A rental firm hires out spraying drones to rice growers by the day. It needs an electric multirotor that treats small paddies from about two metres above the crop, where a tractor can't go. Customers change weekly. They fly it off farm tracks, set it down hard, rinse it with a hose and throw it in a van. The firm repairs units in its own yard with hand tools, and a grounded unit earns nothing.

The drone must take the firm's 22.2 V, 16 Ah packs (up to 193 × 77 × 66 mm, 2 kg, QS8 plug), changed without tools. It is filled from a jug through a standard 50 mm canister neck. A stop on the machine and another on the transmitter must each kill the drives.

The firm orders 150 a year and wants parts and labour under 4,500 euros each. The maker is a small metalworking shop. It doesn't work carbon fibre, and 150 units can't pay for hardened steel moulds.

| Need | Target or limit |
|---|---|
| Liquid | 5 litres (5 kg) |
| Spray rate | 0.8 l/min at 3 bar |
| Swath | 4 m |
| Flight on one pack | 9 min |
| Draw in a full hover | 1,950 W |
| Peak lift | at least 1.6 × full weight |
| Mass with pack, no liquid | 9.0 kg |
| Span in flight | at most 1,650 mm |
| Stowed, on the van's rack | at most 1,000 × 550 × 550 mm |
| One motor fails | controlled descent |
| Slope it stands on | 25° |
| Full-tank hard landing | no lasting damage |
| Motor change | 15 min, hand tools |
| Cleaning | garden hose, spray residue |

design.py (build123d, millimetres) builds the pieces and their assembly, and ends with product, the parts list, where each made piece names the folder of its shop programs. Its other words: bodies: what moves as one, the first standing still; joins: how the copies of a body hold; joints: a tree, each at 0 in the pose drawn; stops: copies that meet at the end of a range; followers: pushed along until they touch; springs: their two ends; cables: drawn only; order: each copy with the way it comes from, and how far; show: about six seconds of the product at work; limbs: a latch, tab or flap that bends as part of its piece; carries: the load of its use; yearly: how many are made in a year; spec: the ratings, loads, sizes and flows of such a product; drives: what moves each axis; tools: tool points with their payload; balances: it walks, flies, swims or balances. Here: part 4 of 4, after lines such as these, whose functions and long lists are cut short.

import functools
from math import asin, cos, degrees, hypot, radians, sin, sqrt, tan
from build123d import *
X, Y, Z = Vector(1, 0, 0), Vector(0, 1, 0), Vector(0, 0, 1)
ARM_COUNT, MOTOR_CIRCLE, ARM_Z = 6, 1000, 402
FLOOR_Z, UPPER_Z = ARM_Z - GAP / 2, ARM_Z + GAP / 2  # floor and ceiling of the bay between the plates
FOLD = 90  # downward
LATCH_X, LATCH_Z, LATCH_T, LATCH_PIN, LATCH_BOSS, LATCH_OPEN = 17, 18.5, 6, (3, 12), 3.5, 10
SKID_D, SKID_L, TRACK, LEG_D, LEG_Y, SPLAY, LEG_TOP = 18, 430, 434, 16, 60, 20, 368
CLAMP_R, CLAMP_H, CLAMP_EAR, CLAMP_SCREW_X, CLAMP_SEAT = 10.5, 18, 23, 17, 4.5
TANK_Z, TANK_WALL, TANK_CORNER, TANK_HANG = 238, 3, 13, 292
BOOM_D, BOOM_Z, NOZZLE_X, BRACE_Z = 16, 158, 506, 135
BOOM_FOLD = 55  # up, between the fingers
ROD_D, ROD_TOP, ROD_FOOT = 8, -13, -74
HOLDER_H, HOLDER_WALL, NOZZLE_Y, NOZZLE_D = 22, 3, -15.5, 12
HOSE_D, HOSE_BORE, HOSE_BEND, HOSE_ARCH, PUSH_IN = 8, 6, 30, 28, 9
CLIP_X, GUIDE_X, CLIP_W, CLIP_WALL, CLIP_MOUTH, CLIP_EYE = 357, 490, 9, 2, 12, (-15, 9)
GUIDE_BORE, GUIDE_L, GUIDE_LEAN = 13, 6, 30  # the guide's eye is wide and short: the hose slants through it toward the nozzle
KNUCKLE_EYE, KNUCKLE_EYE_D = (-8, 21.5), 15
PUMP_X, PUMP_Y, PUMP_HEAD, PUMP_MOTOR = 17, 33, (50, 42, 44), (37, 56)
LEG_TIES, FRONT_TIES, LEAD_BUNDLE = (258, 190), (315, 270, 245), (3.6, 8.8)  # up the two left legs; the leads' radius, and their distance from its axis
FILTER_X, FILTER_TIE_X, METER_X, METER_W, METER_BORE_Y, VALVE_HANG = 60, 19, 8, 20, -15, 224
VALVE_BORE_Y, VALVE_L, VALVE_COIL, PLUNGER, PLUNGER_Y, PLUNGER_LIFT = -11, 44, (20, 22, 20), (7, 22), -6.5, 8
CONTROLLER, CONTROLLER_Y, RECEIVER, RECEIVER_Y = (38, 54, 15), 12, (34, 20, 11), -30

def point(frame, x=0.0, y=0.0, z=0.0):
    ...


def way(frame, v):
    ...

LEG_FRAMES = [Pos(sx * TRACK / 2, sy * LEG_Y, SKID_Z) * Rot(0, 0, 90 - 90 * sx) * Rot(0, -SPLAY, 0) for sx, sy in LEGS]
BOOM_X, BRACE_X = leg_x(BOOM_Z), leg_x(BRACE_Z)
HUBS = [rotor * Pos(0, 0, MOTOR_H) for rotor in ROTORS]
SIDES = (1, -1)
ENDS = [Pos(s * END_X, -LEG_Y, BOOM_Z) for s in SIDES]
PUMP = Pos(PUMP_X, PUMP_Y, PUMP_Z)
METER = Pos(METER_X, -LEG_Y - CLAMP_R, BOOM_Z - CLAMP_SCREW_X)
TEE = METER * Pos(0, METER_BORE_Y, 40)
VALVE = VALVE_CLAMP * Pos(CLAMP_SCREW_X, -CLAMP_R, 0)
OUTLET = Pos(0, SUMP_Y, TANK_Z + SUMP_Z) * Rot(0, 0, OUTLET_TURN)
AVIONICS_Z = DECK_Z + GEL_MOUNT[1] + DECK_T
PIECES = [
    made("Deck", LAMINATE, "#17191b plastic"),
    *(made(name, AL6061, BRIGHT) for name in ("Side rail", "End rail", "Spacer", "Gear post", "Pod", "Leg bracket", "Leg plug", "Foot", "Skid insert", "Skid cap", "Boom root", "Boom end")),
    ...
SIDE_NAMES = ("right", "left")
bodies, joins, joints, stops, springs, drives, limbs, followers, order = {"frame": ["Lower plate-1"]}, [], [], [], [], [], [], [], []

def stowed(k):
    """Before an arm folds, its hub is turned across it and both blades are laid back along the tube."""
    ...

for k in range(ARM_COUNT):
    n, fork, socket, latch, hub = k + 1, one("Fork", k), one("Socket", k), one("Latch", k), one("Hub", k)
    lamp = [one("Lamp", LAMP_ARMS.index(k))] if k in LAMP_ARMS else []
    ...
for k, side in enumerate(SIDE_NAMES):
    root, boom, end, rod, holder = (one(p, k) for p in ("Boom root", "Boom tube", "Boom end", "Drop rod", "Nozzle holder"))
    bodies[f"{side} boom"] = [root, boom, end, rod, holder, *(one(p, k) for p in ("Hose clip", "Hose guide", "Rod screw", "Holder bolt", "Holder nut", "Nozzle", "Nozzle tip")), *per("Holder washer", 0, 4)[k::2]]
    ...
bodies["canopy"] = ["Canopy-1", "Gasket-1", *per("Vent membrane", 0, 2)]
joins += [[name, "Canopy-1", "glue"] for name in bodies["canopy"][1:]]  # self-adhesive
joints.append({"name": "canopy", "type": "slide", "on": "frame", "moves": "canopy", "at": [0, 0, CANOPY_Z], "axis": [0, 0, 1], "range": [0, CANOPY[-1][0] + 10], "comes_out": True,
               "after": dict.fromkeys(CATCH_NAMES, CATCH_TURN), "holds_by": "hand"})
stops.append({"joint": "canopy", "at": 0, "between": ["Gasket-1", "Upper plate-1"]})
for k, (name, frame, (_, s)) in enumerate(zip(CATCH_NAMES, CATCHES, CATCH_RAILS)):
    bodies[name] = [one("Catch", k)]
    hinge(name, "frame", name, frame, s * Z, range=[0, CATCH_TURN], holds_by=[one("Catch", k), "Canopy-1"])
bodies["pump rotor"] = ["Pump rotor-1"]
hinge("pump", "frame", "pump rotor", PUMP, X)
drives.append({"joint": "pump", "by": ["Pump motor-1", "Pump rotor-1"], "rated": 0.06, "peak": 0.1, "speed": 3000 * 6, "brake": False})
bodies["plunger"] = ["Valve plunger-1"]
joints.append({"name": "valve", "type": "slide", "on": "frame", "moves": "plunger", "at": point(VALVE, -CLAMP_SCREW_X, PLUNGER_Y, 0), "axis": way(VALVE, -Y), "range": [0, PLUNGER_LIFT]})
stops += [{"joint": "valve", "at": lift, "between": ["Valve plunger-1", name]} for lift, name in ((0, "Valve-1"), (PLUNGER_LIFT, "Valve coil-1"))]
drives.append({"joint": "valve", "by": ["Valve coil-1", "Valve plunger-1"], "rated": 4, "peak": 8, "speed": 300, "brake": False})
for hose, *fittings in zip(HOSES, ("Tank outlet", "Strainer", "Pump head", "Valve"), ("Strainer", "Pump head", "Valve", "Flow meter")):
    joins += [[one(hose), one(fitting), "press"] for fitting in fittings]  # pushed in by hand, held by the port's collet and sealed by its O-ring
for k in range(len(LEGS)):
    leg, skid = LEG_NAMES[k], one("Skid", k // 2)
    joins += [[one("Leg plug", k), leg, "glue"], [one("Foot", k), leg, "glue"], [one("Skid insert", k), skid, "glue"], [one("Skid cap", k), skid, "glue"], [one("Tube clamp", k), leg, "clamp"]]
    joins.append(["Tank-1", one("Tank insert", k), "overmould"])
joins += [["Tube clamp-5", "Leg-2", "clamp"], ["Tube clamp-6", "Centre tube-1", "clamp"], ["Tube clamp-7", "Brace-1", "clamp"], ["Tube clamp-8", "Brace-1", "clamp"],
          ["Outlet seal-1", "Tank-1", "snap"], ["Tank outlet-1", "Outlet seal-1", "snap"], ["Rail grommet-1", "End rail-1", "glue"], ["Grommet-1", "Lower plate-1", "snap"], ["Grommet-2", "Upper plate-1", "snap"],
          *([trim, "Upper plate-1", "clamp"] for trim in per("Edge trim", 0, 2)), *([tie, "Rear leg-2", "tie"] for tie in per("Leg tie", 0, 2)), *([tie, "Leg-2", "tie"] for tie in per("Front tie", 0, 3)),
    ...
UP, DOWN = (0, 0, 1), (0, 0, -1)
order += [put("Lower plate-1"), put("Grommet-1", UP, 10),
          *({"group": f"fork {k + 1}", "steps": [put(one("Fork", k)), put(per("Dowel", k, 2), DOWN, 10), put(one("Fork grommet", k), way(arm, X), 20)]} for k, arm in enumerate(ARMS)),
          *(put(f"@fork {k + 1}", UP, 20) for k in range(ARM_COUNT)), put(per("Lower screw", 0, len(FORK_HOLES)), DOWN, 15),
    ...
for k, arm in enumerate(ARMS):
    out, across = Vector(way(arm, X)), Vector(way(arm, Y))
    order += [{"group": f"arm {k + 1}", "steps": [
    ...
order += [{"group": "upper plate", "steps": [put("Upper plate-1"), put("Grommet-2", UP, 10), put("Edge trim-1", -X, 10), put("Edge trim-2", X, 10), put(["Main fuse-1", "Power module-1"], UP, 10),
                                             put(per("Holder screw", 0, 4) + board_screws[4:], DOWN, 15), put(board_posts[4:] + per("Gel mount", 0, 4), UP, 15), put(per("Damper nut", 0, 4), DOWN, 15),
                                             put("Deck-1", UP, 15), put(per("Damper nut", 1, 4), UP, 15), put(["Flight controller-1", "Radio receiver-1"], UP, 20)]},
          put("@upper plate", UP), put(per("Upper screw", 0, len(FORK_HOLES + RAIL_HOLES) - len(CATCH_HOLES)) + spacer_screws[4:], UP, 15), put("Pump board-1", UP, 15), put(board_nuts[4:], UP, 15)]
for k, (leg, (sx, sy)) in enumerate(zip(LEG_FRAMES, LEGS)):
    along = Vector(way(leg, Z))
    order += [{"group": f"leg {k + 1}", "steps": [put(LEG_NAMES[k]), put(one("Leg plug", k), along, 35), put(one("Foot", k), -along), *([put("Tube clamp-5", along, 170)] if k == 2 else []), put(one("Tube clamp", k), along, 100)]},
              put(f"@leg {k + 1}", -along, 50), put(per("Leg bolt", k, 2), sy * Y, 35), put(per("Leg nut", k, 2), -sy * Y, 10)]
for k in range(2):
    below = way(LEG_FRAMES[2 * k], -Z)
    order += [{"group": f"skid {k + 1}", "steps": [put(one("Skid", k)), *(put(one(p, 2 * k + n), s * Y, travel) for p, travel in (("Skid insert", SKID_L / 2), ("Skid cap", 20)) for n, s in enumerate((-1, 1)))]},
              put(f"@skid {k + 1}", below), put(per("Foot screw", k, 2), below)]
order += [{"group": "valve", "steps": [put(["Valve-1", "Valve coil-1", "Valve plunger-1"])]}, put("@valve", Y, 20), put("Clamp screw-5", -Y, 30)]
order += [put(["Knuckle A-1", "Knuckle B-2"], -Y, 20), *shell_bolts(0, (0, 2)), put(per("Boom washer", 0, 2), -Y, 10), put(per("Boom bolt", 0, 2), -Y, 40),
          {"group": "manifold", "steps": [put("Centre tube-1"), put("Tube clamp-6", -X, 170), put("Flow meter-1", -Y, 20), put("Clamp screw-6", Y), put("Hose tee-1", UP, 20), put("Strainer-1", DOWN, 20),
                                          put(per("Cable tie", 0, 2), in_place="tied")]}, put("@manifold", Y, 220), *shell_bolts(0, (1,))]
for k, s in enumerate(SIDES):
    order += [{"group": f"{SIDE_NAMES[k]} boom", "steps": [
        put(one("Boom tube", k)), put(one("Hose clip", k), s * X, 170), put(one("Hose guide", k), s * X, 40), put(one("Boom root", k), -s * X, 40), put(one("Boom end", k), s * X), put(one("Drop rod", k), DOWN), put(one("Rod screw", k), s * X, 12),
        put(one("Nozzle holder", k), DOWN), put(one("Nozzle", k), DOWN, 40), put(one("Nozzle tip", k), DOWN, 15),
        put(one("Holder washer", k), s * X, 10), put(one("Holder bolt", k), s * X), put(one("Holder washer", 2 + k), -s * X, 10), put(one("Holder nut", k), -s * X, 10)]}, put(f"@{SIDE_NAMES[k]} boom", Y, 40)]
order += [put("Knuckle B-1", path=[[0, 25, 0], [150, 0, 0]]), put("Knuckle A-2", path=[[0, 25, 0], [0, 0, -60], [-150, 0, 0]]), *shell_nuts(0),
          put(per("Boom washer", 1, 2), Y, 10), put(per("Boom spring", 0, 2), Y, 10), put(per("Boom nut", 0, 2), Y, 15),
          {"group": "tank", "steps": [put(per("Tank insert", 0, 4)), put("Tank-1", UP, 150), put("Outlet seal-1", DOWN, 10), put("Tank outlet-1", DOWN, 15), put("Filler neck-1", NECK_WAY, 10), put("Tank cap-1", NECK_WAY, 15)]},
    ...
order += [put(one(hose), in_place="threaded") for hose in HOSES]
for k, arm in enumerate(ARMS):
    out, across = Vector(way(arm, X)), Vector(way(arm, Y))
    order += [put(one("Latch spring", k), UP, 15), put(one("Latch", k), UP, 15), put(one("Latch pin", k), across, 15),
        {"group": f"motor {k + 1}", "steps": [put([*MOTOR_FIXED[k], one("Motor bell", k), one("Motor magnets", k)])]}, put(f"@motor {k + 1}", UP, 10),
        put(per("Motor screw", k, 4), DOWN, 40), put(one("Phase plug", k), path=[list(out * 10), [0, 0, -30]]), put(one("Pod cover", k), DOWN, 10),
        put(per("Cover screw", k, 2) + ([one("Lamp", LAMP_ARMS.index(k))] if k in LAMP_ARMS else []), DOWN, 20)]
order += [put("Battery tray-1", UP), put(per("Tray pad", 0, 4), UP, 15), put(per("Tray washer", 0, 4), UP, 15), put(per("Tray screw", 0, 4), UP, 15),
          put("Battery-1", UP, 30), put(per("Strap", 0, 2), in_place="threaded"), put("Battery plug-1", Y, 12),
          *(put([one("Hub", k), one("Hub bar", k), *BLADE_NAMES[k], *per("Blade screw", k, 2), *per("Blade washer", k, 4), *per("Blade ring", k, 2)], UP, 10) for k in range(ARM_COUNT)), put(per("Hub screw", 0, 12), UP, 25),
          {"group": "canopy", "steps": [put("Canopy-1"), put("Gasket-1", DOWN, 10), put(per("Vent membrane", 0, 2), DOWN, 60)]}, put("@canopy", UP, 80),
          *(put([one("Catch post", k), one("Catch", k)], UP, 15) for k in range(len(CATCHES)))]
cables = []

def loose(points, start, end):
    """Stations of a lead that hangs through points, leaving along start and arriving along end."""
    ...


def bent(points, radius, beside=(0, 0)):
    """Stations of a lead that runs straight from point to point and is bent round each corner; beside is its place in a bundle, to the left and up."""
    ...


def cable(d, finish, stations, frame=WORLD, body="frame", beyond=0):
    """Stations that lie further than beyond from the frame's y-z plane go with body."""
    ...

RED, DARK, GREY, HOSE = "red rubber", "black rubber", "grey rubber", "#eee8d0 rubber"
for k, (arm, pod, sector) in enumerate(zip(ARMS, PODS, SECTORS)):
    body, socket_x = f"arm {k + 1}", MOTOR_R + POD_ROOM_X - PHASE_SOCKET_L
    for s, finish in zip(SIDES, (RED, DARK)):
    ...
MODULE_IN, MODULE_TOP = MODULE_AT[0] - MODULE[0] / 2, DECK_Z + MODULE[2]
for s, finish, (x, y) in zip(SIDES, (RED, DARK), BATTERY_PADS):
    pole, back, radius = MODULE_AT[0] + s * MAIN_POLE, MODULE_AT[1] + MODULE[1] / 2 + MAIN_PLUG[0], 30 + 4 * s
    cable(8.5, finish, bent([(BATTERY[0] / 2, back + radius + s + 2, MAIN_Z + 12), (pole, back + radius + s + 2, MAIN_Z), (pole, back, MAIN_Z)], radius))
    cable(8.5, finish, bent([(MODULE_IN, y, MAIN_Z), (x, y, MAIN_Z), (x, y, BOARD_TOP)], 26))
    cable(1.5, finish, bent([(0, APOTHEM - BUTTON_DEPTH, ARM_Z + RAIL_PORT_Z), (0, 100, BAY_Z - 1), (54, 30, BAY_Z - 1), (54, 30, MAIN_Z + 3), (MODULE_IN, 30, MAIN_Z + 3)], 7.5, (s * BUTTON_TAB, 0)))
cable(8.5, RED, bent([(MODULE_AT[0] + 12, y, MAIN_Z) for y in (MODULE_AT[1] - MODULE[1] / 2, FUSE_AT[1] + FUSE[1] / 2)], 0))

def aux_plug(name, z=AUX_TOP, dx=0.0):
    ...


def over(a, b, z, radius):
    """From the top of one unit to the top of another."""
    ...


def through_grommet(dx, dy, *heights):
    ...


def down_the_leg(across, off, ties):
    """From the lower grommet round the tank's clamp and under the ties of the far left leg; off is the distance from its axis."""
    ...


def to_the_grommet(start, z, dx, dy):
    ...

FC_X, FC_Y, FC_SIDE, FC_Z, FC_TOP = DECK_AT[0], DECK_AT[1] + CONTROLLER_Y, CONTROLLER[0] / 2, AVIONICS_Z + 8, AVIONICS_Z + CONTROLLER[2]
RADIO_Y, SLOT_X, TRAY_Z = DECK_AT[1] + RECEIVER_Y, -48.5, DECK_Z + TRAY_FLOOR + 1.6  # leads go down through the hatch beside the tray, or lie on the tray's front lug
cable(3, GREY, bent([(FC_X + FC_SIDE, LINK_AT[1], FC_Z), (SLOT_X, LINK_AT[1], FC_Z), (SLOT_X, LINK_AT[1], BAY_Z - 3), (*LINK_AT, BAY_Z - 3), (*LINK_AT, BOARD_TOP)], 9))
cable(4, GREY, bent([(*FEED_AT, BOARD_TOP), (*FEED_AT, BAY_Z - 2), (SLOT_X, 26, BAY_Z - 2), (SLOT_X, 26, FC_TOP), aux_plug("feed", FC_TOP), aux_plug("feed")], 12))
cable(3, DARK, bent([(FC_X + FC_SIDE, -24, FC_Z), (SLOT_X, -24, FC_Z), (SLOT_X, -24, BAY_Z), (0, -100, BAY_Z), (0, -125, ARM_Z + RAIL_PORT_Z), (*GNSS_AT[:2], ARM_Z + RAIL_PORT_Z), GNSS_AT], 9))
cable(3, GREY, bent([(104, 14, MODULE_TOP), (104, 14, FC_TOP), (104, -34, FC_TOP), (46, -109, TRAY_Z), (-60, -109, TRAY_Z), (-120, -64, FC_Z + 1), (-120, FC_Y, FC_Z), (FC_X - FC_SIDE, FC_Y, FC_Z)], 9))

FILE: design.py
cable(2, DARK, bent([(96, 14, MODULE_TOP), (96, 14, FC_TOP), (96, -32, FC_TOP), (43, -104, TRAY_Z), (-46, -104, TRAY_Z), (FC_X + 7, -86, FC_Z - 2), (FC_X + 7, RADIO_Y - RECEIVER[1] / 2, FC_Z - 2)], 6))
cable(2, DARK, over((FC_X - 8, RADIO_Y, AVIONICS_Z + RECEIVER[2]), (FC_X - 8, FC_Y - 19, FC_TOP), FC_TOP + 8, 6))
cable(2.5, GREY, over(aux_plug("controller"), (FC_X, FC_Y + 19, FC_TOP), FC_TOP + 9, 7.5))
FRONT_RUN = [(s + d, LEG_D / 2 + 1) for s in FRONT_TIES for d in (3, -3)]
cable(2, DARK, to_the_grommet((FC_X + 10, FC_Y + 19, FC_TOP), FC_TOP + 8, 2.1, -1) + bent([*through_grommet(2.1, -1, FLOOR_Z, 376), (-72, 60, 376), (-118, -50, 376), (-124, -58, 356)], 6)[:-1]
      + loose([point(LEG_FRAMES[2], x, 0, s) for s, x in [*FRONT_RUN[:2], (TANK_HANG + 9, CLAMP_R + 1.3), (TANK_HANG - 9, CLAMP_R + 1.3), *FRONT_RUN[2:], (VALVE_HANG + 9, CLAMP_R + 1.3)]]
              + [(-151, -71, 208), (-128, -74, 186), (-90, -66, 169), (-44, -68, 166), point(METER, -METER_W / 2, -10, 10)],
              way(LEG_FRAMES[2], -Z), X))
for s, finish in zip(SIDES, (RED, DARK)):
    cable(2, finish, to_the_grommet(aux_plug("pump", dx=2.5 * s), FC_TOP - 1 + 1.1 * s, s - 1.1, -0.8)
          + loose([*down_the_leg(s - 1.1, 9.2, 2), (-164, 82 + s, 150), (-146, 86 + s, 112), (-102, PUMP_Y + 12 * s + 12, 88), point(PUMP, -PUMP_HEAD[0] / 2 - PUMP_MOTOR[1], 12 * s, 0)], -Z, X))
    cable(1.4, finish, to_the_grommet(aux_plug("valve", dx=1.25 * s), FC_TOP + 4 + 0.8 * s, 0.8 * s, 1.2)
          + loose([*down_the_leg(0.8 * s, 11.2, 1), (-146, 72 + s, 228), (-156, 48, 222 + s), point(VALVE, 3 * s - CLAMP_SCREW_X, -20 - VALVE_COIL[2], 0)], -Z, -Y))

for s, side, end in zip(SIDES, SIDE_NAMES, ENDS):
    eye_x, eye_y, clip_y, clip_z = BOOM_X + KNUCKLE_EYE[0], -LEG_Y - KNUCKLE_EYE[1], -LEG_Y + CLIP_EYE[0], BOOM_Z + CLIP_EYE[1]
    guide_y, crest_x, top = -LEG_Y - hypot(*CLIP_EYE), GUIDE_X - HOSE_ARCH * tan(radians(GUIDE_LEAN)), BOOM_Z + HOSE_ARCH
    to_the_clip = [point(TEE, 19 * s), (s * 84, -82, 177), (s * (eye_x - 12), eye_y, BOOM_Z + 1), (s * (eye_x + 12), eye_y, BOOM_Z - 1), (s * 238, -83, 134), (s * 304, -79, 148),
                   (s * (CLIP_X - 14), clip_y, clip_z - 1), (s * (CLIP_X + 14), clip_y, clip_z + 1), (s * 415, -76, 178)]
    arch = [(s * (crest_x - HOSE_BEND * tan(radians(45 - GUIDE_LEAN / 2))), guide_y, top), (s * crest_x, guide_y, top), (s * GUIDE_X, guide_y, BOOM_Z)]
    cable(HOSE_D, HOSE, loose(to_the_clip, s * X, (s, 0, 0.25)) + bent(arch, HOSE_BEND) + [(Vector(point(end, 0, NOZZLE_Y, ROD_FOOT + 36)), -Z)], body=f"{side} boom", beyond=270)

ROTOR_NAMES = [f"rotor {k + 1}" for k in range(ARM_COUNT)]
STOWED = {name: angle for k in range(ARM_COUNT) for name, angle in stowed(k).items()}
BLADES_IN = {**{name: angle for name, angle in STOWED.items() if name not in ROTOR_NAMES}, **{f"latch {k + 1}": LATCH_OPEN for k in range(ARM_COUNT)}}
FOLDED = {**{f"fold {k + 1}": FOLD for k in range(ARM_COUNT)}, **{f"{side} boom": BOOM_FOLD for side in SIDE_NAMES}}

product = {
    "name": "Six-rotor spraying drone",
    "yearly": 150,
    "pieces": {name: entry for piece in PIECES for name, entry in piece.items()},
    "bodies": bodies,
    "joins": joins,
    "joints": joints,
    "stops": stops,
    "springs": springs,
    "drives": drives,
    "limbs": limbs,
    "followers": followers,
    "tools": [{"on": "Tank-1", "at": [0, 22, TANK_Z + 14], "payload_kg": 5}],  # the payload is the liquid, taken at the centre of a full tank
    "balances": True,
    "cables": cables,
    "order": order,
    "carries": [{"on": ["Tank-1"], "newtons": 50}],
    "show": [{"light": True, "seconds": 0.1}, {"move": {"valve": PLUNGER_LIFT}, "seconds": 0.1},
             {"move": {**{name: STOWED[name] - 1080 * (-1) ** k for k, name in enumerate(ROTOR_NAMES)}, "pump": 1800}, "seconds": 3, "steady": True},
             {"move": {**BLADES_IN, "valve": 0}, "seconds": 0.7}, {"move": FOLDED, "seconds": 1.3}, {"move": dict.fromkeys(FOLDED, 0), "seconds": 1}, {"move": dict.fromkeys(BLADES_IN, 0), "seconds": 0.6}],
    "spec": {"grams": 9000, "volts": 22.2, "watts": 1950, "run_hours": 0.15,
             "loads": [{"on": "Hub-1", "newtons": 45, "way": list(UP), "at": point(HUBS[0])}],
             "flows": [{"of": "water", "bar": 3, "in": point(OUTLET, 0, 0, 3), "out": point(TEE, 17), "open": {"valve": PLUNGER_LIFT}, "shut": {"valve": 0}, "bore": 3},
                       {"of": "water", "bar": 3, "in": point(ENDS[0], 0, NOZZLE_Y, ROD_FOOT + 34), "out": point(ENDS[0], 0, NOZZLE_Y, ROD_FOOT - 10), "bore": 1}]},
}
